Switchboard builders need a three-pole moulded case circuit breaker for low-voltage feeders in industrial cabinets. An operator switches the feeder by hand from in front of a closed door. The breaker must also open all three phases by itself on an overload or a short circuit, and be reset afterwards with the same handle.

The contacts must close and open at a speed that does not depend on the hand. A fault must open them even if somebody holds the handle on. The handle must not rest at off while a contact is welded shut. Hot gas must leave at the supply end, away from the operator.

The maker is a switchgear firm with its own press and moulding shops. Assembly is by hand at benches, and nobody may adjust an open, live breaker, so each one is set after it has been closed.

| Subject | Target or limit |
|---|---|
| Volume | 20,000 a year |
| Rating | 250 A, 660 V, 50 Hz, room up to 40 °C |
| Breaking capacity | 20 kA at 400 V, 10 kA at 660 V |
| Overload | holds 1.05 times rating, trips at 1.3 times |
| Short circuit | holds 2,000 A, trips by 3,000 A |
| Impulse voltage | 8 kV between poles and to the panel |
| Heat into the cabinet | at most 60 W at 250 A |
| Life | 8,000 operations |
| Hand force | at most 150 N to switch or reset |
| Size | front 250 x 250 mm, 165 mm from panel over the handle |
| Mass | at most 7 kg |
| Panel | four M5 screws on 75 x 177 mm |
| Terminals | supply at top, load at bottom, 75 mm pitch; each takes one 120 mm² or two 70 mm² cables, M10 lugs to DIN 46235 |
| Door opening | 105 wide x 93 high, its centre 13.5 mm right of and 6.5 mm below the centre of the panel screws |

---

### Three live poles on a 75 mm pitch

**1. Design loads.** The cable brings 250 A through 120 mm², so the copper bars at the terminals get at least that section: 250 / 120 = 2.1 A/mm². For 8 kV I keep 8 mm of air between poles and to the panel. At 660 V the arc faces a phase peak of 660 × √2 / √3 = 539 V, and the first pole to clear must hold 1.5 times that, 808 V.

**2. An insulating case.** A steel case, with steel walls between the poles, fails on width. The mechanism's live pins span 63 mm, and 8 mm of air on each side makes 79 mm, more than the pitch. I mould base and cover in glass-filled polyester (BMC), a thermoset that does not melt beside a heater at 115 °C. Each chamber is 65 mm wide at the seam, which leaves 10 mm partitions. The seam lies 68 mm above the panel, so the crossbar and trip bar drop into open seats. Tongues on the cover close the slot above the crossbar and lap the seam by 3 mm.

**3. Terminals and panel.** Each pad is 50 x 5 mm copper with two 10.5 mm holes, 25 mm apart, so two lugs lie side by side. Bolts go in from behind before mounting. The conductors are screwed from the back, where the live heads end 9.6 mm from the panel under glued fibre caps.

### Breaking the current

**4. One break per pole.** A double break would share the arc between two gaps. It needs a second chute, 34 mm long, where the overload release stands, and adds a second contact's heat to the 60 W budget. I use one break that opens 21 mm at the tips' nearest edge. The fixed tip is silver-tin oxide and the moving one silver-nickel, because unlike tips resist welding.

**5. Arc chute.** A steel runner and the arm's nose lead the arc into ten steel plates, 1.5 mm thick with 1.8 mm gaps. Eleven short arcs at roughly 25 V give 275 V, about half the 539 V peak. That damps the current but does not force it to zero. At its next natural zero the eleven gaps must have cooled enough to hold 808 V, or 73 V each, so only a test can prove the breaking capacity. If they fail, the chute needs more plates. Gas leaves at the top through 28 holes of 5 mm, or 550 mm². A plain barrier closes the load end.

**6. Contact force.** Each arm is a pair of 5 mm copper leaves on a pin, with its own spring. The spring gives 32 N/mm × 3.9 mm = 125 N. Over levers of 12 and 49 mm that is about 30 N at the tip, rising to 39 N after the nominal 4.3 mm of overtravel. The spring also lets a fault blow the arm open before the mechanism moves.

**7. Current to the moving arm.** A sliding joint at the pin would carry 250 A through a greased, wearing surface for 8,000 operations. One 80 mm² braid would be 15 mm thick, too stiff for the arch available. Two 40 mm² braids are 10.6 mm across and carry 125 / 40 = 3.1 A/mm². Their two welds lie nearly in line with the centre about which the arm swings, so switching bends them and hardly pulls them.

### A speed the hand cannot change

**8. Over-centre toggle.** If the handle moved the contacts directly, a half-second stroke would part them at 21 / 0.5 = 42 mm/s, and a hesitant hand would hold an arc. Here two springs of 35 N/mm run from the handle's lever to the knee of two links, 28 and 27.2 mm long. The knee snaps shut after 20° of the handle's 27.5° swing. It stops 2° short of centre, so it can always fold. At the tips' first touch the knee is already 2.7 mm ahead of the lever's pivot, so with a contact welded, the springs pull the handle back to on.

**9. One mechanism, three arms.** Three toggles could open out of step. One sits in the centre pole, between 2 mm steel frames, and an 18 mm BMC crossbar drives the outer arms. An outer contact asks 39 N × 77 mm = 3.0 Nm, or 2.6 MPa of shear in the round bar and more at its drilled seats. The stress there I have still to work out, also for a fault that throws the arms against the carrier screws.

**10. Trip-free latch.** The upper links hang from a cradle, not from the case. Release the cradle and the toggle collapses wherever the handle is. The cradle presses the latch with about 300 N. Levers of 8 and 21 mm reduce this to 115 N on the catch, and greased friction of 0.15 leaves 17 N to trip, plus 3 N for the latch spring.

### Two kinds of fault, one trip bar

**11. Overload.** Current through the bimetal itself would put 20 kA through 24 x 1.5 = 36 mm², or 560 A/mm², in the strip whose shape is the setting. I heat it from a separate brass heater: 250² × 140 µΩ = 8.8 W a pole cold, about 10 W hot. The blade trips the bar after 2.1 mm of free bend. I estimate 1.6 mm at 1.05 times rating and 2.6 mm at 1.3 times.

**12. Short circuit.** A steel yoke round the heater pulls an armature against a 9 N spring. It runs free for about 6° and strikes the same bar like a hammer. I estimate tripping from 2,500 A.

**13. Setting from outside.** Each bimetal carries an M3 screw, reached through a port in the cover's load end. A fibre cap closes the port afterwards.

### Making 20,000 a year

- **Base, cover, terminal covers, handle, crossbar, trip bar:** compression-moulded BMC. It asks for draft, slides for the bays and ports, and brass bushes for threads.
- **Conductors, arm leaves, runners:** blanked copper and steel, brazed, then silvered. Threads are tapped after blanking.
- **Heaters, braid terminals, frames, lever, carriers, yokes, brackets, armatures:** progressive dies. Holes stay clear of bends, and thin sheet gets drawn collars for threads.
- **Cradle, latch, catch:** blanked, hardened, then ground on the latching faces.
- **Pins and hanger rivet:** cold headed, except the headless knee pin, which is cut from wire and grooved. **Springs:** coiled.
- **Fibre cheeks, baffles, barriers, caps:** die-cut.
- **Plugs:** moulded EPDM.
- **Links, arc plates:** blanked steel. **Bimetals:** progressive die. **Contact tips:** pressed and fired. **Sleeves:** sawn tube, hardened.

**Bought:** screws, nuts, washers, E-clips, rivets, threaded bushes and copper braid.

### Assembly

1. Braze and silver the current-carrying groups. Rivet the releases and stake the chutes.
2. Lay releases and arms in a nest and weld the braids before any plastic is near.
3. Add the crossbar, then build the toggle, springs, lever, frames and latch on the centre pole.
4. Lower the line conductors into the base, then the mechanism and releases, carried by the nest. Screw them from behind and cap the heads.
5. Fit trip bar, calibration screws, chutes, baffles, barriers and handle.
6. Press bushes and plugs into the cover and glue on its current label. Close the cover, set each pole through its port and cap the ports. Add the terminal covers and the rating label.

### Check against the brief

| Target | Verdict |
|---|---|
| 20,000 a year | tooling suits it; hand assembly time to be tested |
| 250 A, 660 V, 40 °C room | to be tested by temperature rise |
| 20 kA / 10 kA | to be tested |
| Overload 1.05 / 1.3 | to be tested; estimates lie either side of the 2.1 mm trip point |
| 2,000 / 3,000 A | to be tested; estimate 2,500 A |
| 8 kV | to be tested |
| 60 W | to be tested; estimate 48 W |
| 8,000 operations | to be tested |
| 150 N | to be tested; estimates 60 N to switch, 110 N to reset |
| 250 x 250 x 165 mm | met: 225 x 225, and 146 with the handle upright |
| 7 kg | met: 5.75 kg |
| Panel screws 75 x 177 | met: 2 × 37.5 = 75 and 2 × 88.5 = 177 mm, holes at least 5.5 mm wide |
| Terminals | met: 75 mm pitch, two M10 holes each, with room for two 24 mm lugs or one of 32 mm |
| Door opening | met: surround 103 x 91, 1 mm free all round, of which the panel screws' play can take 0.3 mm |
| Hot gas at the supply end only | missed: some can escape at the handle and the seam |

**Weak spots that stay open.** The braids bend to about 11 mm radius, tight for their size, and the centre pole leaves them only about 0.8 mm beside lever and spring hooks. A wider arch or thicker braid does not fit there, so their life and warming are the first things to prove. If their life falls short, the braids need strands finer than 0.1 mm or a wider arch; if they run too warm, they must be thicker. For a wider arch or thicker braids, the lever and springs must make room.

The glue of a back screw's cap may fail. Down the recess and along the relieved back, the shortest surface path from head to panel is then still 2.6 + 1 + 5 + 1.8 + 2 = 12.4 mm, where 660 V asks for at most 10 mm in a dirty cabinet. The 9.6 mm of air also remain.

**Weak spot I do not accept.** The case is not sealed: its laps and tongues hinder gas but do not stop it. Some could reach the operator's hand, so the seam needs a seal and the cover a screen between arc and handle, clear of the handle, which drag could hold at off over a welded contact. The breaking test must show that gas leaves only at the supply end.

Neither is a plain plate or strip. In the wall between arc and mechanism, the arm's slot is 42 mm high and on average 13.8 mm wide. The arm fills about 10 x 10 mm of it, which leaves 42 × 13.8 − 100 = 480 mm², nearly as much as the 550 mm² of vents. So the screen must close this slot too, and still let a fault throw the arm open. Above the wall it has only 4 mm below the handle's shield at on, and gas must not bend it up against the shield. The seal must fit side walls 5 mm thick that stand 70 mm outside the cover's screws, where gas can bow the cover open, and it must not char into a conducting track past the open contacts.

I have still to measure the gas pressure in a trial, then work out the screen's form and the seal's section, material and clamping. The model below has neither, and both hold up its release.

design.py (build123d, millimetres) builds the pieces and their assembly, and ends with product, the parts list, where each made piece names the folder of its shop programs. Its other words: bodies: what moves as one, the first standing still; joins: how the copies of a body hold; joints: a tree, each at 0 in the pose drawn; stops: copies that meet at the end of a range; loops: pins that close a linkage; followers: pushed along until they touch; springs: their two ends; order: each copy with the way it comes from, and how far; show: about six seconds of the product at work; stands: false if it is held, hung or bolted down; mounted: what a wall, door or bench holds; set: formed after fitting; yearly: how many are made in a year; spec: the ratings, loads, sizes and flows of such a product; turn: leaves its place by turning; aside: pushed off its place meanwhile; harnesses: wires and cables with their ends, holds and runs, cut to length. Part 1 of 2:

FILE: design.py
from math import acos, asin, atan2, cos, degrees, dist, radians, sin, tan

from build123d import *

# The breaker is laid out on its back: x across the poles, u toward the line terminals, h above the panel. Pairs are (u, h).

# Case
WIDTH, HEIGHT, DEPTH, SEAM = 225, 225, 103, 68
END, PITCH, DRAFT = HEIGHT / 2, 75, 1
POLES, PARTITIONS = (-PITCH, 0, PITCH), (-PITCH / 2, PITCH / 2)
BAY_W, BAY_U, COVER_BAY_U, RIB_H, GROOVE_H, GROOVE_W = 61, 81.5, 84, 13, 5, 59
BACK_STEPS = ((-80, 80, 2), (-14, 39, 4.5), (-2, 21, 12))  # from u, to u, depth
SLOT_W, SLOT_U, SLOT_H = 5, 95, 50  # takes a phase barrier
CHAMBER_W, CHAMBER_U, FLOOR, SEAT, CEILING, LOW_CEILING, LOW_U = 65, 79, 9, 19, 98, 91, 66
WALL, BOSS_D, RECESS_D, RECESS_H, CAP_D, CAP_H, CLEAR_M5, LOCK_WASHER = 4, 15, 10.2, 14.5, 12, 7, 5.5, (9.2, 5.1, 1.2)
LAP_W, LAP_X, LAP_U = 2, PITCH + CHAMBER_W / 2 + 1, 76  # the side walls lap at the seam
TONGUE_W, TONGUE_U, SILL_U, FIBRE_T = 3, (-55, 72), 75.5, 2
BAFFLE_W, BAFFLE_T, BAFFLE_TOP, VENT_D, VENT_PITCH = 66, 4, 73, 5, (9, 7.8)
BAFFLE_U = BAY_U - (BAFFLE_T + 1) / 2
FACE_U, FACE_STEP, NOTCH_STEP, LID_R = 69, 0.3, 1.5, 2
STEP_U, STEP_H, LID_END, LID_FLOOR, STRIP_W, STRIP_END, EAR_D = 77.5, 95, 112, 3.5, 14, 109, 11.5
EAR_U, MOUNT_U, STRIP_RIB_U, COVER_SCREW_U, COUNTERBORE_D, WASHER = 76.5, 88.5, 95, 102, 10.5, (9, 4.3, 0.8)
COVER_SCREWS = ((1, 35), (-1, 20))  # end, length; the lower pair lies deep
SCREW_TIP_H, INSERT_M5, INSERT_M4, MOUNT_H, CORED_H = 56.5, (7, 8), (6, 8), 43, 107
SURROUND_X, SURROUND_U, CREASE_U, SURROUND_H, SURROUND_EDGE = (-38, 65), (-52, 39), (-34, 21), 114, 109
WINDOW_W, WINDOW_U = 46, (-31, 21)
PLUG_X, PLUG_U, PLUG_D, PLUG_HEAD, PLUG_RECESS = 77, 24, 15, 1.5, (20, 25, 0.8)
PLUG_STEM, PLUG_L = 10, 4
LABEL_T, AMPS_LABEL, AMPS_AT, AMPS_DEPTH, RATING_LABEL, RATING_AT = 0.2, (21, 10), (43, -2), 1.2, (97, 32), (-62, 33)

# Current path. Each pad takes a lug M10 to DIN 46235 (120 mm2, or two of 70) or a 30 mm bar: holes 10.5, 12.5 from the end.
# The bolts go in from behind before the breaker is mounted, so that their heads stay 10 from the panel
PAD_W, PAD_END, PAD_HOLE, PAD_EDGE, COPPER_T = 50, 109.5, 10.5, 12.5, 5
LINE_SCREW, SHOULDER_U, LINE_END, LINE_W = (17, 72), 65, 45, 24
LOAD_SCREW, PRONG_X, PRONG_U, FORK_W, FORK_U = (24, 66), (17.5, 30), (58, 73.5), 24, 76.5
TIP_U, TIP_L, TIP_W, TIP_T, ARM_TOP, HORN_L = 52, 12, 10, 3, 40.5, 3.5
ARC_WALL_U, ARC_WALL_T, ARM_SLOT, HOLD_U, RUNNER = 38.3, 5, (14.5, 26), 50, (20, 15, 2.5)  # slot: its width and floor
CHUTE_U, CHEEK_L, CHEEK_TOP, PLATE_W, PLATE_L, PLATE_T = 58, 34, 70, 56.4, 30, 1.5
PLATES, PLATE_H, PLATE_PITCH, TABS, TAB_W, TAB_TIP, TAB_HOLE, TAB_HEAD = 10, 29.5, 3.3, (-9, 3), 3, 2, 3.5, (4.5, 0.8)

# Mechanism, with the contacts closed. Pins and latch faces are greased. The knee is ahead of the lever's pivot from the tips'
# first touch on: the springs then pull the handle to ON, also against a welded contact
LEVER_AT, BAR_AT, ARM_AT, CRADLE_AT, HANGER_AT = (-8, 48), (-25, 37), (3, 25), (19, 68), (-1, 80)
LATCH_AT, STOP_AT, TRIP_AT = (-41, 58), (28, 57), (-62, SEAM)
OFF, ON, TRIPPED, RESET, OVERTRAVEL, UNLATCH = -9, 18.5, 2.8, 2, 2.6, 11.5  # handle from upright; handle and cradle past the latch; latch
OPEN, TRIP, SHORT_OF_CENTRE = 20, 20, 2  # crossbar, cradle, upper link
WIPE, BLOWN = 5, 9.4  # arm on its pin: closed, with 30 to 40 N on the tips; thrown against the carrier screw by a fault
UPPER_L, LOWER_L, UPPER_T, LOWER_T, STEEL_T, HARD_T, BEND_R = 28, 27.2, 3, 2.5, 2, 4, 1
PIN_D, FRAME_PIN_D, SMALL_PIN_D, HOLE, FRAME_HOLE, SMALL_HOLE = 6, 7, 4, 6.1, 7.1, 4.2  # stock wire in punched holes
PLAY, EYE_R, HUB_R, SLEEVE_D, TENON_D, TENON_HEAD = 0.2, 6.2, 7.6, 5 / 16 * 25.4, 4.4, (6.6, 1.5)
BAR_D, SEAT_T, SEAT_BACK, BAR_SEAT, TRIP_D, FLANGE_X, FLANGE_T = 18, 13, 8.2, 22, 10, 44.5, 2.5
CARRIER_IN = COPPER_T + PLAY
LOWER_X = CARRIER_IN + STEEL_T + PLAY
SPRING_X, LEVER_IN, LEVER_TOP, LEVER_U, LEVER_R, HOOK_U, HOOK_HOLE, HOOK_SPAN, PEG_D = 18, 25.2, 54, (-8, 19), 1.6, 7, 5.5, 9.2, 5
FRAME_X = LEVER_IN + STEEL_T + PLAY
FOOT_X, FOOT_U, FOOT_SCREW_X, FOOT_SCREW_U, COLLAR_M5, SHEAR_D, SHEAR_H = 14, (-15.5, 34.5), 19.5, (-10, 29), 2, 6.5, 1.2
PILOT_D, PILOT_U = 4.1, sum(FOOT_SCREW_U) / 2
RESET_R, RESET_ANGLE, TAIL_R, BITE, BITE_SLANT, LEDGE, LEDGE_H, CATCH = 46.5, 36, 52, 1.6, 4, 1, 54, (12, 1.4)
SHIELD_R, SHIELD_T, SHIELD_W, SHIELD_ANGLE, SKIRT_R, SKIRT_IN, SKIRT_FOOT = 61, 3, 61.5, 44, 52.5, 28, 35
PADDLE_R, PADDLE_W, PADDLE_T, PADDLE_DRAFT = 98, 36, 12, 2
LUG_U, SQUARE_NUT, LATCH_SPRING_H, LATCH_BACK = 3, (8, 4), 77, -42
MAIN_SPRING, CONTACT_SPRING, LATCH_SPRING, ARMATURE_SPRING = (13.8, 2.7), (9, 1.6), (7, 0.7), (8.9, 0.7)  # outside, wire

# Thermal and magnetic release. The bimetal has a copper core (19e-6 / K, 70 W / m K) and lies along its heater.
# It trips on bending 2.1 mm (75 K): at 1.2 times the rating, or in 20 s at 1,500 A. The armature trips at about 2,500 A
HEATER_U, HEATER_T, HEATER_W, HEATER_TOP, HEATER_END, HEATER_SCREW_U, LEG_W, BRIDGE_W = -74.5, 3, 20, 70, -23.5, -30, 12, 10
BIMETAL_U, BIMETAL_T, BIMETAL_W, BIMETAL_H, BLADE_RIVET, BLADE_RIVET_D = HEATER_U + HEATER_T, 1.5, 24, (25.5, 87.5), (5, 30.5), 3
ADJUSTER_H, ADJUSTER_L, ADJUSTER_GAP, ADJUSTER_COLLAR = 82, 8, 0.3, 1.2
RIVETS_U, RIVET_D, YOKE_T, YOKE_IN, YOKE_R, YOKE_U = (-57, -45), 4, 3, 12, 2, (-63, -38)
ARMATURE_AT, ARMATURE_H, ARMATURE_END, ARMATURE_T, ARMATURE_R, PULL, FREE_RUN = (-43, 44), 35, -66.5, 2.5, 1.5, 12, 1.6
BRACKET_T, BRACKET_IN = 1.5, YOKE_IN + YOKE_T + PLAY
ARMATURE_IN = BRACKET_IN + BRACKET_T + ARMATURE_R + PLAY
FLAG_T, BLADE_ROOT, WARP = 3.5, 33.5, 3.1  # the bimetal's free bend at 1.3 times the rating, degrees

# Wiring. Two braids a pole arch over the arm's pin, from the tangs of a copper terminal on the heater to the arm's flanks.
# Their ends lie in line with the point that the arm swings about, so that switching bends them and does not pull them
AMPS, BRAID_MM2, BRAID_L, WELD_L, WELD_T = 250, 40, 45, 9, 4.5  # free length; each end is pressed flat, 10 wide, and its outer half welded solid
BRAID_AT, BRAID_RISE, BRAID_SPLAY = (27.5, 30.5), 25, 35  # the weld on the closed arm, and how the braid leaves it: up, outward
TERMINAL_T, TERMINAL_L, TERMINAL_HEEL, TERMINAL_SWEEP = 3, 15, 12, 6.5  # its rear edge sweeps forward from the heel, clear of the yoke
TANG_X, TANG_W, TANG_U, TANG_L, TANG_ANGLE = 19, 13, -17.5, 15.5, 35

# Pins (shank, grip, clip) and their E-clips to DIN 6799 (groove, outside, thickness)
CLIP, FRAME_CLIP, SMALL_CLIP = (5, 11, 0.7), (6, 12, 0.7), (3.2, 7, 0.6)
PINS = {"Arm pin": (PIN_D, 2 * LOWER_X, CLIP), "Link pin": (PIN_D, 2 * (LOWER_X + LOWER_T + PLAY), CLIP),
        "Reset pin": (PIN_D, 2 * FRAME_X, CLIP), "Frame pin": (FRAME_PIN_D, 2 * (FRAME_X + STEEL_T + PLAY), FRAME_CLIP),
        "Lever pivot": (PIN_D, 2 * STEEL_T + 3 * PLAY, CLIP), "Armature pin": (SMALL_PIN_D, 2 * (ARMATURE_IN + ARMATURE_T + PLAY), SMALL_CLIP)}
PIN_HEAD, PIN_END, KNEE_L, HOOK_GROOVE = (3, 1.8), 2, 43, (4.8, 2.9)  # head: over the shank, high


def toward(p, length, angle):
    return p[0] + length * cos(radians(angle)), p[1] + length * sin(radians(angle))


def bearing(p, q):
    return degrees(atan2(q[1] - p[1], q[0] - p[0]))


def turned(p, about, angle):
    return toward(about, dist(about, p), bearing(about, p) + angle)


def less(p, q):
    return p[0] - q[0], p[1] - q[1]


def knee(p, a, q, b):
    """Where a link a long from p meets a link b long from q."""
    d = dist(p, q)
    return toward(p, a, bearing(p, q) - degrees(acos((a * a + d * d - b * b) / (2 * a * d))))


ORIGIN = (0, 0)
ARM_OPEN, ARM_ANGLE = turned(ARM_AT, BAR_AT, OPEN), OPEN - WIPE
KNEE_OPEN = knee(HANGER_AT, UPPER_L, ARM_OPEN, LOWER_L)
UPPER_OPEN, UPPER_SHUT = bearing(HANGER_AT, KNEE_OPEN), bearing(HANGER_AT, ARM_AT) - SHORT_OF_CENTRE
RESET_AT = toward(LEVER_AT, RESET_R, 90 - OFF - RESET_ANGLE)
RESET_STOP = turned((LEVER_AT[0] + LEVER_U[0] - SHEAR_D / 2, LEVER_AT[1] + 26), LEVER_AT, RESET - OFF)
TAIL_TIP = toward(CRADLE_AT, TAIL_R, 180)
COPPER_TOP, NECK_TOP, SLOPE = SEAT + COPPER_T, SEAT + HEATER_T, tan(radians(DRAFT))
BOSSES = [(x + s * LINE_SCREW[0], LINE_SCREW[1]) for x in POLES for s in (-1, 1)] + [(x, HEATER_SCREW_U) for x in POLES]
BOSSES += [(s * FOOT_SCREW_X, u) for s in (-1, 1) for u in FOOT_SCREW_U]
BACK_SCREWS = BOSSES + [(x + s * LOAD_SCREW[0], -LOAD_SCREW[1]) for x in POLES for s in (-1, 1)]
PORTS = [Pos(x, FIBRE_T + PLAY - COVER_BAY_U, ADJUSTER_H) * Rot(-90, 0, 0) for x in POLES]
LOW = (Align.CENTER, Align.CENTER, Align.MIN)
CUT, KEEP = Mode.SUBTRACT, Mode.INTERSECT


def opened(p):
    """Where a point of the closed arm lies when the breaker is open."""
    return toward(ARM_OPEN, dist(ARM_AT, p), bearing(ARM_AT, p) + ARM_ANGLE)


def block(w, l, start, end, mode=Mode.ADD, draft=DRAFT, rotation=(0, 0, 0)):
    """A moulded block or pocket, w x l at height start, that narrows by its draft on the way to end."""
    lean = 2 * abs(end - start) * tan(radians(draft))
    rims = [Wire.make_rect(a, b, Plane.XY.offset(z)) for a, b, z in ((w, l, start), (w - lean, l - lean, end))]
    return BasePartObject(Solid.make_loft(rims, ruled=True), rotation=rotation, mode=mode)


def post(d, start, end, mode=Mode.ADD, draft=DRAFT):
    """A round boss or hole, d across at height start."""
    plane, high = Plane((0, 0, start), z_dir=(0, 0, end - start)), abs(end - start)
    solid = Solid.make_cone(d / 2, d / 2 - high * tan(radians(draft)), high, plane) if draft else Solid.make_cylinder(d / 2, high, plane)
    return BasePartObject(solid, mode=mode)


def outline(*corners):
    """A polygon; a corner's third number is its radius."""
    with BuildSketch(mode=Mode.PRIVATE) as sketch:
        Polygon(*[c[:2] for c in corners], align=None)
        for x, y, radius in (c for c in corners if len(c) == 3):
            fillet(sketch.vertices().sort_by_distance((x, y, 0))[0], radius)
    face = sketch.face()
    return add(face if face.normal_at().Z > 0 else -face)


def holes(d, *places):
    with Locations(*places):
        Circle(d / 2, mode=CUT)


def fold(web, inside, t, r):
    """Leaves of a solid profile only a channel of sheet, its web's outer face on the plane web."""
    with BuildSketch(Plane(web.origin, web.y_dir, web.x_dir), mode=Mode.PRIVATE) as section:
        RectangleRounded(2 * (inside + t), 200, r + t, align=(Align.CENTER, Align.MIN))
        with Locations((0, t)):
            RectangleRounded(2 * inside, 200, r, align=(Align.CENTER, Align.MIN), mode=CUT)
    extrude(section.sketch, 100, both=True, mode=KEEP)


def collar(d, t, high):
    """A tapped collar drawn up out of sheet that lies on z = 0."""
    post(d + t, t, t + high, draft=0)
    post(d, 0, t + high, CUT, 0)


def half_shear(t):
    """A peg pushed down out of sheet that lies on z = 0."""
    post(SHEAR_D, 0, -SHEAR_H, draft=0)
    post(SHEAR_D, t, t - SHEAR_H, CUT, 0)


def at_poles(*us):
    return Locations(*[(x, u) for x in POLES for u in us])


def at_partitions(*us):
    return Locations(*[(x, u) for x in PARTITIONS for u in us])


def bar_slot(play, bottom):
    """The slot down which the crossbar reaches its seat, seen along the bar."""
    u, half = BAR_AT[0], BAR_D / 2 + play
    top = half + (SEAM - bottom) * SLOPE
    outline((u - half, bottom), (u + half, bottom), (u + top, SEAM), (u - top, SEAM))


def make_base():
    with BuildPart() as base:
        block(WIDTH, HEIGHT, SEAM, 0)
        with at_poles(0):
            block(CHAMBER_W, 2 * CHAMBER_U, SEAM, FLOOR, CUT)
        start, end, depth = BACK_STEPS[-1]
        with at_poles((start + end) / 2):  # floor over the cross channel
            block(CHAMBER_W + 1, end - start + 2 * WALL, FLOOR, depth + WALL)
        with Locations((-FOOT_SCREW_X, PILOT_U), (FOOT_SCREW_X, PILOT_U)):  # pilots that set the frames to crossbar and trip bar
            post(PILOT_D, depth + WALL, SEAT + WALL)
        with at_poles(TIP_U, TIP_U + 12):  # ribs under the fixed contact and the chute
            block(CHAMBER_W + 1, WALL, FLOOR, SEAT)
        with at_poles(ARC_WALL_U):  # wall between arc and mechanism, slotted for the arm
            block(CHAMBER_W + 2, ARC_WALL_T, FLOOR, SEAM, draft=DRAFT / 2)
            block(ARM_SLOT[0], 2 * ARC_WALL_T, SEAM, ARM_SLOT[1], CUT)
        with at_poles(-LOAD_SCREW[1] - 1), GridLocations(2 * LOAD_SCREW[0] + 2, 0, 2, 1):  # seats of the load conductor
            block(BOSS_D + 1, 20, FLOOR, SEAT)
        with Locations(*BOSSES):
            post(BOSS_D, FLOOR, SEAT)
        for turn in (0, 180):
            with Locations(Rot(0, 0, turn)):
                with at_poles(SILL_U + WALL):  # sill, in which the pad is keyed
                    block(CHAMBER_W + 1, 2 * WALL, FLOOR, COPPER_TOP)
                    block(PAD_W + 3 * PLAY, 4 * WALL, COPPER_TOP, SEAT, CUT)
                with at_poles(BAY_U + 20):  # terminal bays
                    block(BAY_W, 40, SEAM, RIB_H, CUT)
                    block(BAY_W, 60, SEAM, COPPER_TOP, CUT)
                with at_poles(BAFFLE_U):  # slot for the baffle
                    block(BAFFLE_W + 1, BAFFLE_T + 1, SEAM, COPPER_TOP, CUT, DRAFT / 2)
                with Locations(*[(x, END, RIB_H / 2) for x in POLES]):  # open back, grooved for an insulating slide
                    for w, high in ((PAD_W, RIB_H + 2), (GROOVE_W, GROOVE_H)):
                        block(w, high, 0, END - BAY_U - (SEAM - RIB_H) * SLOPE, CUT, rotation=(90, 0, 0))
                with at_partitions(END):
                    block(SLOT_W, 10, 0, SEAM, CUT)
                    block(SLOT_W, 2 * (END - SLOT_U), 0, SLOT_H, CUT)
                with at_partitions(MOUNT_U):  # panel screws M5 on 75 x 177
                    post(CLEAR_M5 + 1, SEAM, MOUNT_H, CUT)
                    post(CLEAR_M5 + 3, 0, MOUNT_H, CUT)
                with at_partitions(COVER_SCREW_U):
                    post(INSERT_M5[0], SEAM, SEAM - INSERT_M5[1], CUT, 0)
                    post(CLEAR_M5 + 0.5, SEAM, SCREW_TIP_H - 2, CUT)
        for start, end, depth in BACK_STEPS:
            with Locations((0, (start + end) / 2)):
                block(WIDTH + 10, end - start, 0, depth, CUT)
        with Locations(*BACK_SCREWS):
            post(CAP_D + 2 * PLAY, 0, CAP_H, CUT, DRAFT / 2)
            post(RECESS_D, CAP_H, RECESS_H, CUT, DRAFT / 2)
            post(CLEAR_M5, RECESS_H, SEAT, CUT, 0)
        with at_partitions(sum(TONGUE_U) / 2):  # labyrinth between the poles
            block(TONGUE_W + 2 * PLAY, TONGUE_U[1] - TONGUE_U[0] + 2 * PLAY, SEAM, SEAM - TONGUE_W - PLAY, CUT)
        with GridLocations(2 * LAP_X, 0, 2, 1):
            block(LAP_W + 2 * PLAY, 2 * BAFFLE_U, SEAM, SEAM - TONGUE_W - PLAY, CUT)
        with BuildSketch(Plane.YZ):  # seats of crossbar and trip bar
            bar_slot(PLAY, BAR_AT[1])
            for centre, d in ((BAR_AT, BAR_D), (TRIP_AT, TRIP_D)):
                with Locations(centre):
                    Circle(d / 2 + PLAY)
        extrude(amount=PITCH, both=True, mode=CUT)
    return base.part


def port():
    """A nut driver reaches the calibration screw through it, in the closed case; a cap then seals it"""
    with BuildPart(mode=Mode.PRIVATE) as hole:
        post(RECESS_D, 0, WALL + 1, draft=0)
        post(CAP_D + PLAY, 0, -END, draft=0)
    return hole.part


def make_cover():
    (x0, x1), (u0, u1), floor = SURROUND_X, SURROUND_U, DEPTH - PLUG_RECESS[2] - PLUG_HEAD
    face = [(u0, SURROUND_EDGE), (CREASE_U[0], SURROUND_H), (CREASE_U[1], SURROUND_H), (u1, SURROUND_EDGE)]
    with BuildPart() as surround:
        with Locations(((x0 + x1) / 2, (u0 + u1) / 2)):
            block(x1 - x0, u1 - u0, DEPTH, SURROUND_H, draft=3)
        with BuildSketch(Plane.YZ):
            outline((u0, DEPTH), *face, (u1, DEPTH))
        extrude(amount=WIDTH, both=True, mode=KEEP)
        fillet(surround.edges().filter_by(lambda e: abs(e.tangent_at().Z) > 0.9), 1.5)
        with BuildSketch(Plane.YZ):  # sunk fields at both ends of the window
            for (a, ha), (b, hb) in (face[:2], face[:1:-1]):
                end = WINDOW_U[0] + 1 if a < 0 else WINDOW_U[1] - 1
                outline((a, ha - 1.2), (end, hb - 1.2 + (end - b) * (hb - ha) / (b - a)), (end, SURROUND_H + 1), (a, SURROUND_H + 1))
        extrude(amount=WINDOW_W / 2, both=True, mode=CUT)
    with BuildPart() as vault:
        with Locations((0, *LEVER_AT)):
            Cylinder(SHIELD_R + 0.5, WIDTH, rotation=(0, 90, 0))
        block(SHIELD_W + 1.5, 2 * LOW_U, CEILING - 1, SURROUND_H, KEEP)
    with BuildPart() as tongue:  # closes the slot over the crossbar
        with BuildSketch(Plane.YZ):
            bar_slot(0, BAR_AT[1] + 5)
            holes(BAR_D + 2 * PLAY, BAR_AT)
        extrude(amount=PITCH, both=True)
        block(PITCH - CHAMBER_W, HEIGHT, SEAM, BAR_AT[1], KEEP)
    u, h = opened((TIP_U - 5, ARM_TOP + PLAY))
    with BuildPart() as buffer:  # stops an outer arm as it opens
        with BuildSketch(Plane.YZ):
            outline((u - 5, CEILING), (u - 3.4, h + 0.1, 3.3), (u + 3.4, h + 0.1, 3.3), (u + 5, CEILING))
        extrude(amount=TIP_W, both=True)
        block(TIP_W + 2, HEIGHT, CEILING, h, KEEP)
    with BuildPart() as cover:
        block(WIDTH, HEIGHT, SEAM, DEPTH)
        add(surround.part)
        with at_poles(0):
            block(CHAMBER_W, 2 * CHAMBER_U, SEAM, LOW_CEILING, CUT)
            block(CHAMBER_W, 2 * LOW_U, SEAM, CEILING, CUT)
        add(vault.part, mode=CUT)
        with Locations((x1 - 13.5, (u0 + u1) / 2)):  # cored out under the surround
            block(16, u1 - u0 - 16, CEILING, CORED_H, CUT)
        with at_poles(HOLD_U):  # rib that holds the chute down
            block(CHAMBER_W + 3, WALL, CEILING, CHEEK_TOP + PLAY)
        with Locations((-PITCH, 0), (PITCH, 0)):
            add(buffer.part)
        with at_partitions(sum(TONGUE_U) / 2):
            block(TONGUE_W, TONGUE_U[1] - TONGUE_U[0], SEAM, SEAM - TONGUE_W)
        with GridLocations(2 * LAP_X, 0, 2, 1):
            block(LAP_W - 0.1, 2 * LAP_U, SEAM, SEAM - TONGUE_W)
        with at_partitions(0):
            add(tongue.part)
        with Locations((0, *TRIP_AT)):
            Cylinder(TRIP_D / 2 + PLAY, 2 * PITCH, rotation=(0, 90, 0), mode=CUT)
        for end, length in COVER_SCREWS:
            with Locations(Rot(0, 0, 90 - 90 * end)):
                with Locations((0, STEP_U + 20)):  # seat of the terminal cover
                    block(WIDTH + 10, 40, DEPTH, STEP_H, CUT)
                with Locations((0, FACE_U + 20)):
                    block(WIDTH + 10, 40, DEPTH, DEPTH - FACE_STEP, CUT)
                with at_poles(COVER_BAY_U + 20):
                    block(BAY_W, 40, SEAM, STEP_H, CUT)
                with at_poles(BAFFLE_U):  # rebate that backs the baffle's top edge
                    block(BAFFLE_W + 1, BAFFLE_T + 1, SEAM, BAFFLE_TOP + PLAY, CUT)
                with at_partitions(EAR_U):
                    block(STRIP_W + 1, 2 * (EAR_U - FACE_U), DEPTH, DEPTH - NOTCH_STEP, CUT)
                    post(STRIP_W, DEPTH, STEP_H, CUT)
                    post(INSERT_M4[0], STEP_H, STEP_H - INSERT_M4[1], CUT, 0)
                with at_partitions(MOUNT_U):
                    post(COUNTERBORE_D, STEP_H, STEP_H - 10, CUT)
                    post(CLEAR_M5 + 1, STEP_H, SEAM, CUT)
                with at_partitions(COVER_SCREW_U):
                    post(COUNTERBORE_D, STEP_H, SCREW_TIP_H + length - LOCK_WASHER[2], CUT)
                    post(CLEAR_M5 + 1, STEP_H, SEAM, CUT)
        with Locations((0, sum(WINDOW_U) / 2)):
            block(WINDOW_W, WINDOW_U[1] - WINDOW_U[0], SURROUND_H, CEILING, CUT)
        with Locations(AMPS_AT):
            block(AMPS_LABEL[0] + 1, AMPS_LABEL[1] + 1, SURROUND_H, SURROUND_H - AMPS_DEPTH, CUT)
        with Locations((-PLUG_X, PLUG_U), (PLUG_X, PLUG_U)):
            post(PLUG_STEM + 2 * WALL, CEILING, floor - PLUG_L - WALL)  # keeps the plug's hole blind
            block(*PLUG_RECESS[:2], DEPTH, DEPTH - PLUG_RECESS[2], CUT)
            post(PLUG_D + 0.4, DEPTH, floor, CUT, 0)
            post(PLUG_STEM, floor, floor - PLUG_L - 0.5, CUT, 0)
        with Locations(*PORTS):
            add(port(), mode=CUT)
    return cover.part


def make_terminal_cover():
    inner, high = STEP_U + PLAY + 0.1, DEPTH - STEP_H
    with BuildPart() as lid:
        with BuildSketch(Plane.YZ):
            with BuildLine():
                crown = ThreePointArc((inner, high), (STRIP_RIB_U, high - 0.3), (LID_END, 4.5))
                Polyline(crown @ 1, (LID_END, 0), (inner, 0), crown @ 0)
            make_face()
        extrude(amount=WIDTH, both=True)
        with Locations((0, (inner + LID_END) / 2)):
            block(WIDTH - 1, LID_END - inner, 0, high + 2, KEEP)
        fillet(lid.edges().filter_by(lambda e: e.center().Z > 1 and abs(e.center().X) > END - 2 and e.center().Y > inner + 1), LID_R)
        with at_partitions(EAR_U):
            post(EAR_D, 0, LID_FLOOR)
        for start, end in ((EAR_U - 5, STRIP_RIB_U - 1.2), (STRIP_RIB_U + 1.2, STRIP_END)):
            with at_partitions((start + end) / 2):
                block(STRIP_W, end - start, high + 1, LID_FLOOR, CUT)
        with at_poles(STRIP_RIB_U - 2):  # cored out
            block(BAY_W - 8, 22, 0, LID_FLOOR, CUT)
        for u, d in ((EAR_U, 4.5), (MOUNT_U, 7.5), (COVER_SCREW_U, 9)):
            with at_partitions(u):
                post(d, LID_FLOOR, 0, CUT)
    return lid.part


def make_handle():
    """About the lever's pivot, the paddle along z. The shield's skirts reach down over the live lever."""
    middle, wide = sum(LEVER_U) / 2, LEVER_U[1] - LEVER_U[0]
    with BuildPart() as hollow:
        Cylinder(SHIELD_R - SHIELD_T, SHIELD_W, rotation=(0, 90, 0))
        block(2 * SKIRT_IN, 200, SKIRT_FOOT, SHIELD_R, KEEP)
    with BuildPart() as seat:  # on the lever's bridge
        with Locations((0, middle)):
            block(2 * LEVER_IN - 4, wide + 7, SHIELD_R, LEVER_TOP - STEEL_T)
            block(SHIELD_W, wide + 2 * PLAY, LEVER_TOP - STEEL_T, LEVER_TOP, CUT)
        Cylinder(SHIELD_R - 1, SHIELD_W, rotation=(0, 90, 0), mode=KEEP)
    with BuildPart() as handle:
        with BuildSketch(Plane.YZ):
            Circle(SHIELD_R)
            Circle(SKIRT_R, mode=CUT)
            Polygon(ORIGIN, toward(ORIGIN, 200, 90 - SHIELD_ANGLE), toward(ORIGIN, 200, 90 + SHIELD_ANGLE), align=None, mode=KEEP)
        extrude(amount=SHIELD_W, both=True)
        block(SHIELD_W, 200, SKIRT_FOOT, SHIELD_R + 1, KEEP)
        grow = 2 * 2 * tan(radians(PADDLE_DRAFT))
        block(PADDLE_W + grow, PADDLE_T + grow, SHIELD_R - 2, PADDLE_R, draft=PADDLE_DRAFT)
        fillet(handle.edges().filter_by(lambda e: e.bounding_box().size.Z > (PADDLE_R - SHIELD_R) / 2 + 10), 1.6)
        fillet(handle.edges().group_by(Axis.Z)[-1], 1.2)
        fillet(handle.edges().filter_by(lambda e: abs(e.center().Z - SHIELD_R) < 1 and abs(e.center().X) < PADDLE_W / 2 + 1), 2)
        add(hollow.part, mode=CUT)
        add(seat.part)
        with Locations((0, HOOK_U)):  # peg, and room for the spring hooks
            post(PEG_D - PLAY, LEVER_TOP, LEVER_TOP - STEEL_T - 0.5)
        with Locations((-SPRING_X, HOOK_U), (SPRING_X, HOOK_U)):
            block(8, 14, LEVER_TOP, LEVER_TOP + 3.5, CUT, 30)
    return handle.part


def make_plug():
    with BuildPart() as plug:
        post(PLUG_D, 0, PLUG_HEAD, draft=0)
        post(PLUG_STEM + 0.5, 0, -PLUG_L, draft=3)
        with BuildSketch(Plane.XY.offset(PLUG_HEAD)):
            Circle(PLUG_STEM / 2 + 0.7)
            Circle(PLUG_STEM / 2 - 0.5, mode=CUT)
            Rectangle(1.2, 6)
        extrude(amount=-0.5, mode=CUT)
    return plug.part


def shaft(d, *spans):
    """Round lengths of a bar along x, with flanges against flashover that also locate it at the partitions."""
    with BuildSketch(mode=Mode.PRIVATE) as section:
        for start, end in spans:
            outline((start, 0), (end, 0), (end, 1), (end - 0.5, d / 2), (start + 0.5, d / 2), (start, 1))
        with Locations((-FLANGE_X, 0), (FLANGE_X, 0)):
            Trapezoid(FLANGE_T, d / 2 + 4, 88, align=(Align.CENTER, Align.MIN))
    revolve(section.faces(), Axis.X)


def make_crossbar():
    """Its axis along x, the carriers' seats toward z."""
    near, half = BAR_SEAT / 2 - 2.5, SEAT_T / 2
    with BuildPart() as bar:
        shaft(BAR_D, (near - PITCH, -near), (near, PITCH - near))
        with at_poles(0):
            block(BAR_SEAT, SEAT_T + 0.3, 0, -SEAT_BACK)
            block(BAR_SEAT, SEAT_T + 0.3, 0, half + STEEL_T)
            block(2 * LOWER_X, 2 * SEAT_T, half + STEEL_T, half, CUT)
            for end in (-SEAT_BACK, half):
                post(CLEAR_M5, 0, end, CUT, -DRAFT)
    return bar.part


def make_catch(stock=0):
    """The latch stands on its ground face, z = 0. Its waist is moulded into the trip bar; y points to the bimetals."""
    with BuildPart() as catch:
        with BuildSketch(Plane.XY.offset(-stock)):
            side = [(CATCH[0] / 2, -LEDGE, 0.5), (CATCH[0] / 2 - 1.2, (FLAG_T - LEDGE) / 2, 1.5), (CATCH[0] / 2, FLAG_T, 0.5)]
            outline(*side, *[(-x, *rest) for x, *rest in reversed(side)])
        extrude(amount=CATCH[1] + stock)
    return catch.part


CATCH_PLACE = Pos(0, LEDGE_H - TRIP_AT[1], 0) * Rot(90, 0, 0)


def make_trip_bar():
    """Its axis along x; y is up from the panel, and z points to the bimetals."""
    low, top, half = TRIP_AT[1] - LEDGE_H + CATCH[1] + 2, ADJUSTER_H + 3 - TRIP_AT[1], PITCH + ARMATURE_IN + 6
    with BuildPart() as bar:
        shaft(TRIP_D, (-half, half))
        with at_poles(-low / 2):  # flags for the armatures
            block(2 * ARMATURE_IN + 10, low, 0, FLAG_T)
        with at_poles(top / 2):  # flags for the bimetals
            block(12, top, 0, FLAG_T)
        with Locations((0, LATCH_SPRING_H - TRIP_AT[1])):
            post(LATCH_SPRING[0] - 2, 0, -4)
        add(CATCH_PLACE * make_catch(), mode=CUT)
    return bar.part


def conductor(screw, *side):
    """A terminal pad toward +y, tapped for two screws, and the half outline of what lies inside the case."""
    side = [(PAD_W / 2, PAD_END, 2), *side]
    with BuildPart() as bar:
        with BuildSketch():
            outline(*side, *[(-x, *rest) for x, *rest in reversed(side)])
            holes(PAD_HOLE, *[(s * PAD_EDGE, PAD_END - PAD_EDGE) for s in (-1, 1)])
            holes(5, *[(s * screw[0], screw[1]) for s in (-1, 1)])
        extrude(amount=COPPER_T)
    return bar.part


def make_line_conductor():
    return conductor(LINE_SCREW, (PAD_W / 2, SHOULDER_U, 3), (LINE_W / 2, TIP_U + TIP_L / 2, 3), (LINE_W / 2, LINE_END, 3))


def make_load_conductor():
    """A fork, whose prongs carry the heater's feet."""
    (inner, outer), (tip, root) = PRONG_X, PRONG_U
    return conductor(LOAD_SCREW, (PAD_W / 2, root, 2.4), (outer, root, 2.4), (outer, tip, 2.5), (inner, tip, 2.5), (inner, tip + 7, 3),
                     (FORK_W / 2, tip + 12, 3), (FORK_W / 2, FORK_U, 2.5))


HEATER_WEB = Plane((0, HEATER_U, 0), (-1, 0, 0), (0, 1, 0))
BLADE_RIVETS = [(s * BLADE_RIVET[0], BLADE_RIVET[1]) for s in (-1, 1)]


def make_heater():
    """The current climbs its outer legs, comes down behind the bimetal and leaves through the yoke: 140 micro-ohms."""
    t, half, leg = HEATER_T, PRONG_X[1], PRONG_X[1] - LEG_W / 2
    slot = half - LEG_W - HEATER_W / 2
    crotch = HEATER_TOP - BRIDGE_W - slot / 2
    with BuildPart() as heater:
        with BuildSketch(HEATER_WEB):
            outline((-half, crotch), (half, crotch), (half, HEATER_TOP, 13), (-half, HEATER_TOP, 13))
            holes(slot, *[(s * (HEATER_W + slot) / 2, crotch) for s in (-1, 1)])
        extrude(amount=t)
        for x, wide, h, end in ((0, HEATER_W, SEAT, HEATER_END), *[(s * leg, LEG_W, COPPER_TOP, -PRONG_U[0] - 1) for s in (-1, 1)]):
            with BuildSketch(Plane.YZ.offset(x)):
                outline((HEATER_U, h, 2 * t), (end, h), (end, h + t), (BIMETAL_U, h + t, t), (BIMETAL_U, crotch), (HEATER_U, crotch))
            extrude(amount=wide / 2, both=True)
        with Locations(HEATER_WEB), Locations(*BLADE_RIVETS):
            post(BLADE_RIVET_D + 0.1, 0, t, CUT, 0)
        with Locations(*[(0, u, SEAT) for u in RIVETS_U]):
            post(RIVET_D + 0.1, 0, t, CUT, 0)
        with Locations((0, HEATER_SCREW_U, SEAT)):
            collar(5, t, COLLAR_M5)
    return heater.part


TANG_ROOT = (TANG_U, NECK_TOP)


def make_braid_terminal():
    """Brazed on the heater's end, round its collar. The tangs rise between the crossbar and the frames' feet, where a braid would chafe."""
    t, inner, outer = TERMINAL_T, TANG_X - TANG_W / 2, TANG_X + TANG_W / 2
    rear, front, tip = HEATER_SCREW_U - TERMINAL_L / 2, HEATER_SCREW_U + TERMINAL_L / 2, toward(TANG_ROOT, TANG_L, TANG_ANGLE)
    with BuildPart() as terminal:
        with BuildSketch(Plane.YZ):
            outline((rear, NECK_TOP), (*TANG_ROOT, 2 * t), tip, toward(tip, t, TANG_ANGLE + 90),
                    (TANG_U - t * tan(radians(TANG_ANGLE / 2)), NECK_TOP + t, t), (rear, NECK_TOP + t))
        extrude(amount=outer, both=True)
        with BuildSketch():
            side = [(TERMINAL_HEEL / 2, rear, t), (outer, rear + TERMINAL_SWEEP, t), (outer, 0), (inner, 0), (inner, front, t)]
            outline(*side, *[(-x, *rest) for x, *rest in reversed(side)])
            holes(5 + HEATER_T + 2 * PLAY, (0, HEATER_SCREW_U))
        extrude(amount=SEAM, mode=KEEP)
        fillet(terminal.faces().group_by(Axis.Y)[-1].edges().group_by(SortBy.LENGTH)[0], t / 2)
    return terminal.part


def make_arc_runner():
    """Leads the arc off the fixed tip and under the plates."""
    wide, long, t = RUNNER
    with BuildPart() as runner:
        with BuildSketch():
            outline((-TIP_W / 2, 0, 1.5), (TIP_W / 2, 0, 1.5), (wide / 2, long, 1.5), (-wide / 2, long, 1.5))
        extrude(amount=t)
    return runner.part


def make_contact_tip():
    with BuildPart() as tip:
        with BuildSketch():
            RectangleRounded(TIP_W, TIP_L, 1)
        extrude(amount=TIP_T)
    return tip.part


def make_arm_leaf():
    """About its pin, as it lies on the fixed contact. Two leaves make an arm; their nose is the horn that draws the arc to the top plate."""
    web, lug = less((BAR_AT[0] + SEAT_T / 2, BAR_AT[1] - SEAT_T / 2), ARM_AT), LUG_U - ARM_AT[0]
    rest = [turned(p, ORIGIN, WIPE) for p in ((lug, 17), (lug, 6.5), (web[0] + 4, web[1]), (web[0] - 1, web[1]))]
    stop, top = turned(less(STOP_AT, ARM_OPEN), ORIGIN, -ARM_ANGLE), ARM_TOP - ARM_AT[1]
    back, seat, nose = stop[1] - FRAME_PIN_D / 2, COPPER_TOP + 2 * TIP_T - ARM_AT[1], TIP_U + TIP_L / 2 - ARM_AT[0]
    with BuildPart() as leaf:
        with BuildSketch():
            outline((*rest[0], 1), (*rest[1], 0.8), rest[2], (*rest[3], 1), (-22, -1, 1), (-12, -7.2, 4), (5, -7.2, 6), (28, 1, 6), (37, seat, 3),
                    (nose + 1, seat, 1), (nose + HORN_L, top, 2.5), (39, top, 4), (32, back, 4), (11, back, 3), (6, 17, 2))
            holes(HOLE, ORIGIN)
        extrude(amount=COPPER_T)
    return leaf.part


CARRIER_WEB = Plane((SEAT_T / 2, 0, 0), (0, 1, 0), (1, 0, 0))
LEVER_WEB = Plane((HOOK_U, LEVER_TOP, 0), (1, 0, 0), (0, -1, 0))
YOKE_WEB = Plane((0, SEAT - YOKE_T - ARMATURE_AT[1], 0), (1, 0, 0), (0, 1, 0))
BRACKET_WEB = YOKE_WEB.offset(-BRACKET_T)
ARMATURE_WEB = Plane((0, ARMATURE_H - ARMATURE_AT[1], 0), (1, 0, 0), (0, 1, 0))
FRAME_WEB = Plane((0, SEAT, 0), (1, 0, 0), (0, 1, 0))


def make_carrier():
    """About the crossbar's axis."""
    (x, y), r = less(ARM_AT, BAR_AT), SEAT_T / 2
    with BuildPart() as carrier:
        with BuildSketch():
            outline((r, 5), (r, -r), (r + 5, -r, 1), (x - 3, y - 6, 4), (x + 6, y - 6, 5), (x + 6, y + 5, 5), (r + 7, 1.5, 2), (r + 3.5, 5, 1))
            holes(HOLE, (x, y))
        extrude(amount=CARRIER_IN + STEEL_T, both=True)
        fold(CARRIER_WEB, CARRIER_IN, STEEL_T, BEND_R)
        with Locations(CARRIER_WEB):
            post(CLEAR_M5, 0, STEEL_T, CUT, 0)
    return carrier.part


def make_lever():
    (rear, front), (x, y) = LEVER_U, toward(ORIGIN, RESET_R, 90 - RESET_ANGLE)
    stop = turned(less(CRADLE_AT, LEVER_AT), ORIGIN, ON)
    edge = stop[0] - SLEEVE_D / 2
    with BuildPart() as lever:
        with BuildSketch():
            outline((rear, LEVER_TOP), (rear, -7, 7), (edge, -7, 7), (edge, y - 5.8, 3), (x + 6, y - 5.8, 5), (x + 6, y + 5, 5), (front, LEVER_TOP - 6, 2), (front, LEVER_TOP))
            holes(HOLE, ORIGIN, (x, y))
        extrude(amount=LEVER_IN + STEEL_T, both=True)
        fold(LEVER_WEB, LEVER_IN, STEEL_T, LEVER_R)
        with Locations(LEVER_WEB):
            post(PEG_D, 0, STEEL_T, CUT, 0)
            with GridLocations(HOOK_SPAN, 2 * SPRING_X, 2, 2):
                post(HOOK_HOLE, 0, STEEL_T, CUT, 0)
    return lever.part


def make_frame(side):
    rear, front = FOOT_U
    with BuildPart() as frame:
        with BuildSketch():
            outline((rear, SEAT), (front, SEAT), (front, 60.5, 5), (21.5, 75, 5), (-8, 75, 5), (-17, 79, 5), (-31, 79, 5), (-37, 65, 3),
                    (-48, 65, 5), (-48, 51, 5), (rear, 47, 4))
            holes(HOLE, LEVER_AT)
            holes(FRAME_HOLE, CRADLE_AT, LATCH_AT, STOP_AT)
        extrude(amount=side * (FRAME_X + STEEL_T))
        fold(FRAME_WEB, FRAME_X, STEEL_T, BEND_R)
        Box(200, 200, 2 * FOOT_X, mode=CUT)
        with Locations(FRAME_WEB), Locations(*[(u, -side * FOOT_SCREW_X) for u in FOOT_SCREW_U]):
            collar(5, STEEL_T, COLLAR_M5)
        with Locations(FRAME_WEB), Locations((PILOT_U, -side * FOOT_SCREW_X)):
            post(PILOT_D, 0, STEEL_T, CUT, 0)
        with Locations(Plane((*RESET_STOP, side * FRAME_X), z_dir=(0, 0, side))):
            half_shear(STEEL_T)
    return frame.part


def make_left_frame():
    return make_frame(-1)


def make_right_frame():
    return make_frame(1)


def make_cradle(stock=0):
    """About its pin. The reset pin pushes the horn, the toe meets the stop pin, and the latch holds the tail's ground face."""
    def tangent(pin, d):
        return bearing(CRADLE_AT, pin) + degrees(asin(d / 2 / dist(CRADLE_AT, pin)))
    horn, toe = tangent(RESET_AT, PIN_D), tangent(STOP_AT, FRAME_PIN_D) + TRIP
    tip, hanger = less(toward(TAIL_TIP, stock, 90), CRADLE_AT), less(HANGER_AT, CRADLE_AT)
    with BuildPart() as cradle:
        with BuildSketch():
            outline((*toward(ORIGIN, 8, horn), 1), (*toward(ORIGIN, 26, horn), 1.5), (hanger[0] - 3, hanger[1] + 7.5, 7), (*toward(tip, 5, -BITE_SLANT), 1), tip,
                    (-TAIL_R - 4, tip[1] - 1), (-TAIL_R, -21), (-43, -20, 2), (-38, -7, 5), (-20, 2, 6), (-5, -HUB_R, 6), (6.5, -HUB_R, 3),
                    (*toward(ORIGIN, 9, toe), 1), (*toward(ORIGIN, 16.5, toe), 1), (16.5, 0, 2), (8.5, 2.5, 3), (4, HUB_R, 4))
            Circle(TAIL_R, mode=KEEP)
            holes(FRAME_HOLE, ORIGIN)
            holes(HOLE, hanger)
        extrude(amount=HARD_T / 2, both=True)
    return cradle.part


HEEL = less((TRIP_AT[0], LEDGE_H), LATCH_AT)


def make_latch(stock=0):
    """About its pin. The cradle throws the ground hook back, greased or dry, once the ground heel has left the catch."""
    tip, (x, y) = less(toward(TAIL_TIP, stock, -90), LATCH_AT), toward(HEEL, stock, -90)
    back, tang = less((LATCH_BACK, LATCH_SPRING_H), LATCH_AT)
    with BuildPart() as latch:
        with BuildSketch():
            outline(toward(tip, BITE, -BITE_SLANT), (6.5, tang + 4.5, 2), (back, tang + 4.5), (back, tang + 1.8, 0.5), (back - 4, tang + 1.8, 1), (back - 4, tang - 1.8, 1),
                    (back, tang - 1.8, 0.5), (back, 11, 2), (-6, 5.5, 3), (x + 2, 3.5, 1), (x, 1.5), (x, y), (x + 7, y, 3),
                    (-5.5, -HUB_R, 5), (HUB_R, -HUB_R, 7), (HUB_R, 3, 5), (*toward(tip, -1.5, -BITE_SLANT), 0.6))
            holes(FRAME_HOLE, ORIGIN)
        extrude(amount=HARD_T / 2, both=True)
    return latch.part


def make_upper_link():
    """From the cradle along x to the knee. Its nose meets the cradle's sleeve just short of dead centre."""
    x, y = turned(less(CRADLE_AT, HANGER_AT), ORIGIN, -UPPER_SHUT)
    nose = y - SLEEVE_D / 2
    with BuildPart() as link:
        with BuildSketch():
            outline((-EYE_R, -EYE_R, 6), (UPPER_L + EYE_R, -EYE_R, 6), (UPPER_L + EYE_R, EYE_R, 6), (x + 7, EYE_R, 3), (x + 4, nose, 2),
                    (x - 4, nose, 2), (x - 7, EYE_R, 3), (-EYE_R, EYE_R, 6))
            holes(TENON_D + 0.1, ORIGIN)
            holes(HOLE, (UPPER_L, 0))
        extrude(amount=UPPER_T / 2, both=True)
    return link.part


def make_lower_link():
    with BuildPart() as link:
        with BuildSketch():
            SlotCenterPoint((LOWER_L / 2, 0), ORIGIN, 2 * EYE_R)
            holes(HOLE, ORIGIN, (LOWER_L, 0))
        extrude(amount=LOWER_T / 2, both=True)
    return link.part


YOKE_REAR, YOKE_FRONT, PLATE = YOKE_U[0] - ARMATURE_AT[0], YOKE_U[1] - ARMATURE_AT[0], ARMATURE_WEB.origin.Y


def saddle(web, inside, t, r, *legs):
    """A channel riveted under the heater, about the armature's pin."""
    with BuildPart() as channel:
        with BuildSketch():
            outline((YOKE_REAR, web.origin.Y), (YOKE_FRONT, web.origin.Y), *legs)
            holes(SMALL_HOLE, ORIGIN)
        extrude(amount=inside + t, both=True)
        fold(web, inside, t, r)
        with Locations(web), Locations(*[(u - ARMATURE_AT[0], 0) for u in RIVETS_U]):
            post(RIVET_D + 0.1, 0, t, CUT, 0)
    return channel.part


def make_yoke():
    """The armature closes on its sloping poles."""
    x, y = turned((-6, PLATE), ORIGIN, PULL)
    return saddle(YOKE_WEB, YOKE_IN, YOKE_T, YOKE_R, (YOKE_FRONT, y - 9, 2), (x + 4, y, 1), (x, y), (YOKE_REAR, y - (x - YOKE_REAR) * tan(radians(PULL)), 1))


def make_bracket():
    """Of brass, so that no flux passes the gap by. It carries the pin, and the armature rests under its lips."""
    lip = PLATE + ARMATURE_T
    return saddle(BRACKET_WEB, BRACKET_IN, BRACKET_T, BRACKET_T, (YOKE_FRONT, 5.2, 4), (-9, 5.2, 3), (-9, lip), (-4, lip, 1), (-4, PLATE - 4, 1), (YOKE_REAR, PLATE - 12, 2))


def make_armature():
    """About its pin. The fingers on its ears strike the trip bar's flag."""
    rear, finger = ARMATURE_END - ARMATURE_AT[0], TRIP_AT[0] + FREE_RUN - ARMATURE_AT[0]
    with BuildPart() as armature:
        with BuildSketch():
            outline((rear, PLATE), (-7, PLATE), (-7, -4.6), (4.6, -4.6, 4), (4.6, 3.5, 4), (-8, 8, 4), (finger + 4.5, 18, 2), (finger, 18, 2), (finger, 3, 2), (rear, -2, 1))
            holes(SMALL_HOLE, ORIGIN)
        extrude(amount=ARMATURE_IN + ARMATURE_T, both=True)
        fold(ARMATURE_WEB, ARMATURE_IN, ARMATURE_T, ARMATURE_R)
        with Locations(ARMATURE_WEB), Locations((RIVETS_U[0] - ARMATURE_AT[0], 0)):  # peg for the spring
            half_shear(ARMATURE_T)
    return armature.part


def make_bimetal():
    """Flat, along y, with its back on z = 0."""
    with BuildPart() as strip:
        with BuildSketch():
            with Locations((0, sum(BIMETAL_H) / 2)):
                RectangleRounded(BIMETAL_W, BIMETAL_H[1] - BIMETAL_H[0], 1.5)
            holes(BLADE_RIVET_D + 0.1, *BLADE_RIVETS)
        extrude(amount=BIMETAL_T)
        with Locations((0, ADJUSTER_H)):
            collar(3, BIMETAL_T, ADJUSTER_COLLAR)
    return strip.part


def make_arc_plate(staked=True):
    """Every other plate is turned over, so that the notches zigzag and the tabs are staggered."""
    w, l = PLATE_W / 2, PLATE_L / 2
    with BuildPart() as plate:
        with BuildSketch():
            outline((-w, -l, 1), (-11, -l, 1), (-8, 4, 3), (3, 11, 1.5), (8, 4, 3), (11, -l, 1), (w, -l, 1), (w, l, 1), (-w, l, 1))
            with PolarLocations(0, 2), Locations(*[(w + FIBRE_T, u) for u in TABS]):
                Rectangle(FIBRE_T, TAB_W, align=(Align.MAX, Align.CENTER))
                if staked:
                    Rectangle(*TAB_HEAD[::-1], align=(Align.MIN, Align.CENTER))
                else:  # tapered, to find its hole
                    long = 2 * TAB_HEAD[0] * TAB_HEAD[1] / (TAB_W + TAB_TIP)
                    Polygon((0, -TAB_W / 2), (long, -TAB_TIP / 2), (long, TAB_TIP / 2), (0, TAB_W / 2), align=None)
        extrude(amount=PLATE_T / 2, both=True)
    return plate.part


def make_chute_cheek():
    with BuildPart() as cheek:
        with BuildSketch():
            RectangleRounded(CHEEK_L, CHEEK_TOP - SEAT, 2, align=(Align.CENTER, Align.MIN))
            holes(TAB_HOLE, *[(u * (-1) ** k, PLATE_H + k * PLATE_PITCH - SEAT) for k in range(PLATES) for u in TABS])
        extrude(amount=FIBRE_T)
    return cheek.part

def make_barrier(vents=False):
    with BuildPart() as sheet:
        with BuildSketch():
            RectangleRounded(BAFFLE_W, BAFFLE_TOP - COPPER_TOP, 1)
            if vents:
                with GridLocations(VENT_PITCH[0], 2 * VENT_PITCH[1], 6, 3):
                    Circle(VENT_D / 2, mode=CUT)
                with GridLocations(VENT_PITCH[0], 2 * VENT_PITCH[1], 5, 2):
                    Circle(VENT_D / 2, mode=CUT)
        extrude(amount=BAFFLE_T / 2, both=True)
    return sheet.part


def make_vent_baffle():
    return make_barrier(vents=True)


def make_screw_cap():
    with BuildPart() as cap:
        Cylinder(CAP_D / 2, FIBRE_T, align=LOW)
    return cap.part


def make_label(size):
    with BuildPart() as label:
        with BuildSketch():
            RectangleRounded(*size, size[1] / 12)
        extrude(amount=LABEL_T)
    return label.part


def groove(d, start, end):
    with BuildSketch(Plane.XY.offset(start), mode=Mode.PRIVATE) as ring:
        Circle(HOLE)
        Circle(d / 2, mode=CUT)
    extrude(ring.sketch, end - start, mode=CUT)


def make_pin(name):
    """Headed, with a groove for an E-clip; the middle of its grip is the origin."""
    d, grip, (neck, _, clip) = PINS[name]
    with BuildPart() as pin:
        post(d + PIN_HEAD[0], -grip / 2, -grip / 2 - PIN_HEAD[1], draft=0)
        post(d, -grip / 2, grip / 2 + PIN_END, draft=0)
        fillet(pin.edges().sort_by(Axis.Z)[0], 0.5)
        chamfer(pin.edges().sort_by(Axis.Z)[-1], 0.3)
        groove(neck, grip / 2, grip / 2 + clip + 0.05)
    return pin.part


KNEE_GROOVES = [(d, *sorted((s * start, s * (start + wide)))) for s in (-1, 1) for d, start, wide in (
    (CLIP[0], PINS["Link pin"][1] / 2, CLIP[2] + 0.05), (HOOK_GROOVE[0], SPRING_X - HOOK_GROOVE[1] / 2, HOOK_GROOVE[1]))]  # for clips and spring hooks


def make_knee_pin():
    with BuildPart() as pin:
        Cylinder(PIN_D / 2, KNEE_L)
        chamfer(pin.edges().filter_by(GeomType.CIRCLE), 0.3)
        for place in KNEE_GROOVES:
            groove(*place)
    return pin.part


def make_hanger_rivet(riveted=True):
    """The cradle turns on its barrel; its tenons are riveted in the upper links."""
    outer, (d, high) = LOWER_X - PLAY, TENON_HEAD
    head = (d, high) if riveted else (TENON_D, high * (d / TENON_D) ** 2)
    with BuildPart() as rivet:
        post(PIN_D, 0, outer - UPPER_T, draft=0)
        post(TENON_D, 0, outer, draft=0)
        post(head[0], outer, outer + head[1], draft=0)
        mirror(about=Plane.XY)
    return rivet.part


def make_tube(outside, bore, length):
    with BuildPart() as tube:
        Cylinder(outside / 2, length, align=LOW)
        Hole(bore / 2)
    return tube.part


SLEEVE_L, SLEEVE_WALL = FRAME_X - HARD_T / 2 - PLAY, 0.4


def make_sleeve():
    return make_tube(SLEEVE_D, SLEEVE_D - 2 * SLEEVE_WALL, SLEEVE_L)


# Springs: size, the two ends as fitted, active coils, free length
HOOK_EYE = toward(toward(LEVER_AT, LEVER_TOP - 3.75, 90 - OFF), HOOK_U, -OFF)
HOOK_AT = toward(HOOK_EYE, (MAIN_SPRING[0] - MAIN_SPRING[1]) / 2, bearing(KNEE_OPEN, HOOK_EYE))
SPRINGS = {"Main spring": (MAIN_SPRING, toward(KNEE_OPEN, (HOOK_GROOVE[0] + MAIN_SPRING[1]) / 2, bearing(HOOK_AT, KNEE_OPEN)), HOOK_AT, 11, 46.5),
           "Contact spring": (CONTACT_SPRING, *[turned((u, BAR_AT[1]), BAR_AT, OPEN) for u in (BAR_AT[0] + SEAT_T / 2 + STEEL_T + SQUARE_NUT[1], LUG_U)], 5, 19.4),
           "Latch spring": (LATCH_SPRING, (TRIP_AT[0], LATCH_SPRING_H), (LATCH_BACK, LATCH_SPRING_H), 9, 24.5),
           "Armature spring": (ARMATURE_SPRING, (RIVETS_U[0], NECK_TOP), (RIVETS_U[0], ARMATURE_H), 4, 21.5)}


def make_spring(name):
    (outside, wire), start, end, *_ = SPRINGS[name]
    return make_tube(outside, outside - 2 * wire, dist(start, end))


def make_main_spring():
    """Its eyes hook in the knee pin's groove and through the lever's bridge."""
    (outside, wire), start, end, *_ = SPRINGS["Main spring"]
    length, r, eye = dist(start, end), (outside - wire) / 2, 7
    with BuildPart() as coil:
        with Locations((0, 0, eye)):
            add(make_tube(outside, outside - 2 * wire, length - 2 * eye))
        with Locations((0, 0, r), (0, 0, length - r)):
            Torus(r, wire / 2, rotation=(90, 0, 0))
        Box(2 * outside, 2 * outside, length, align=LOW, mode=KEEP)
    return coil.part
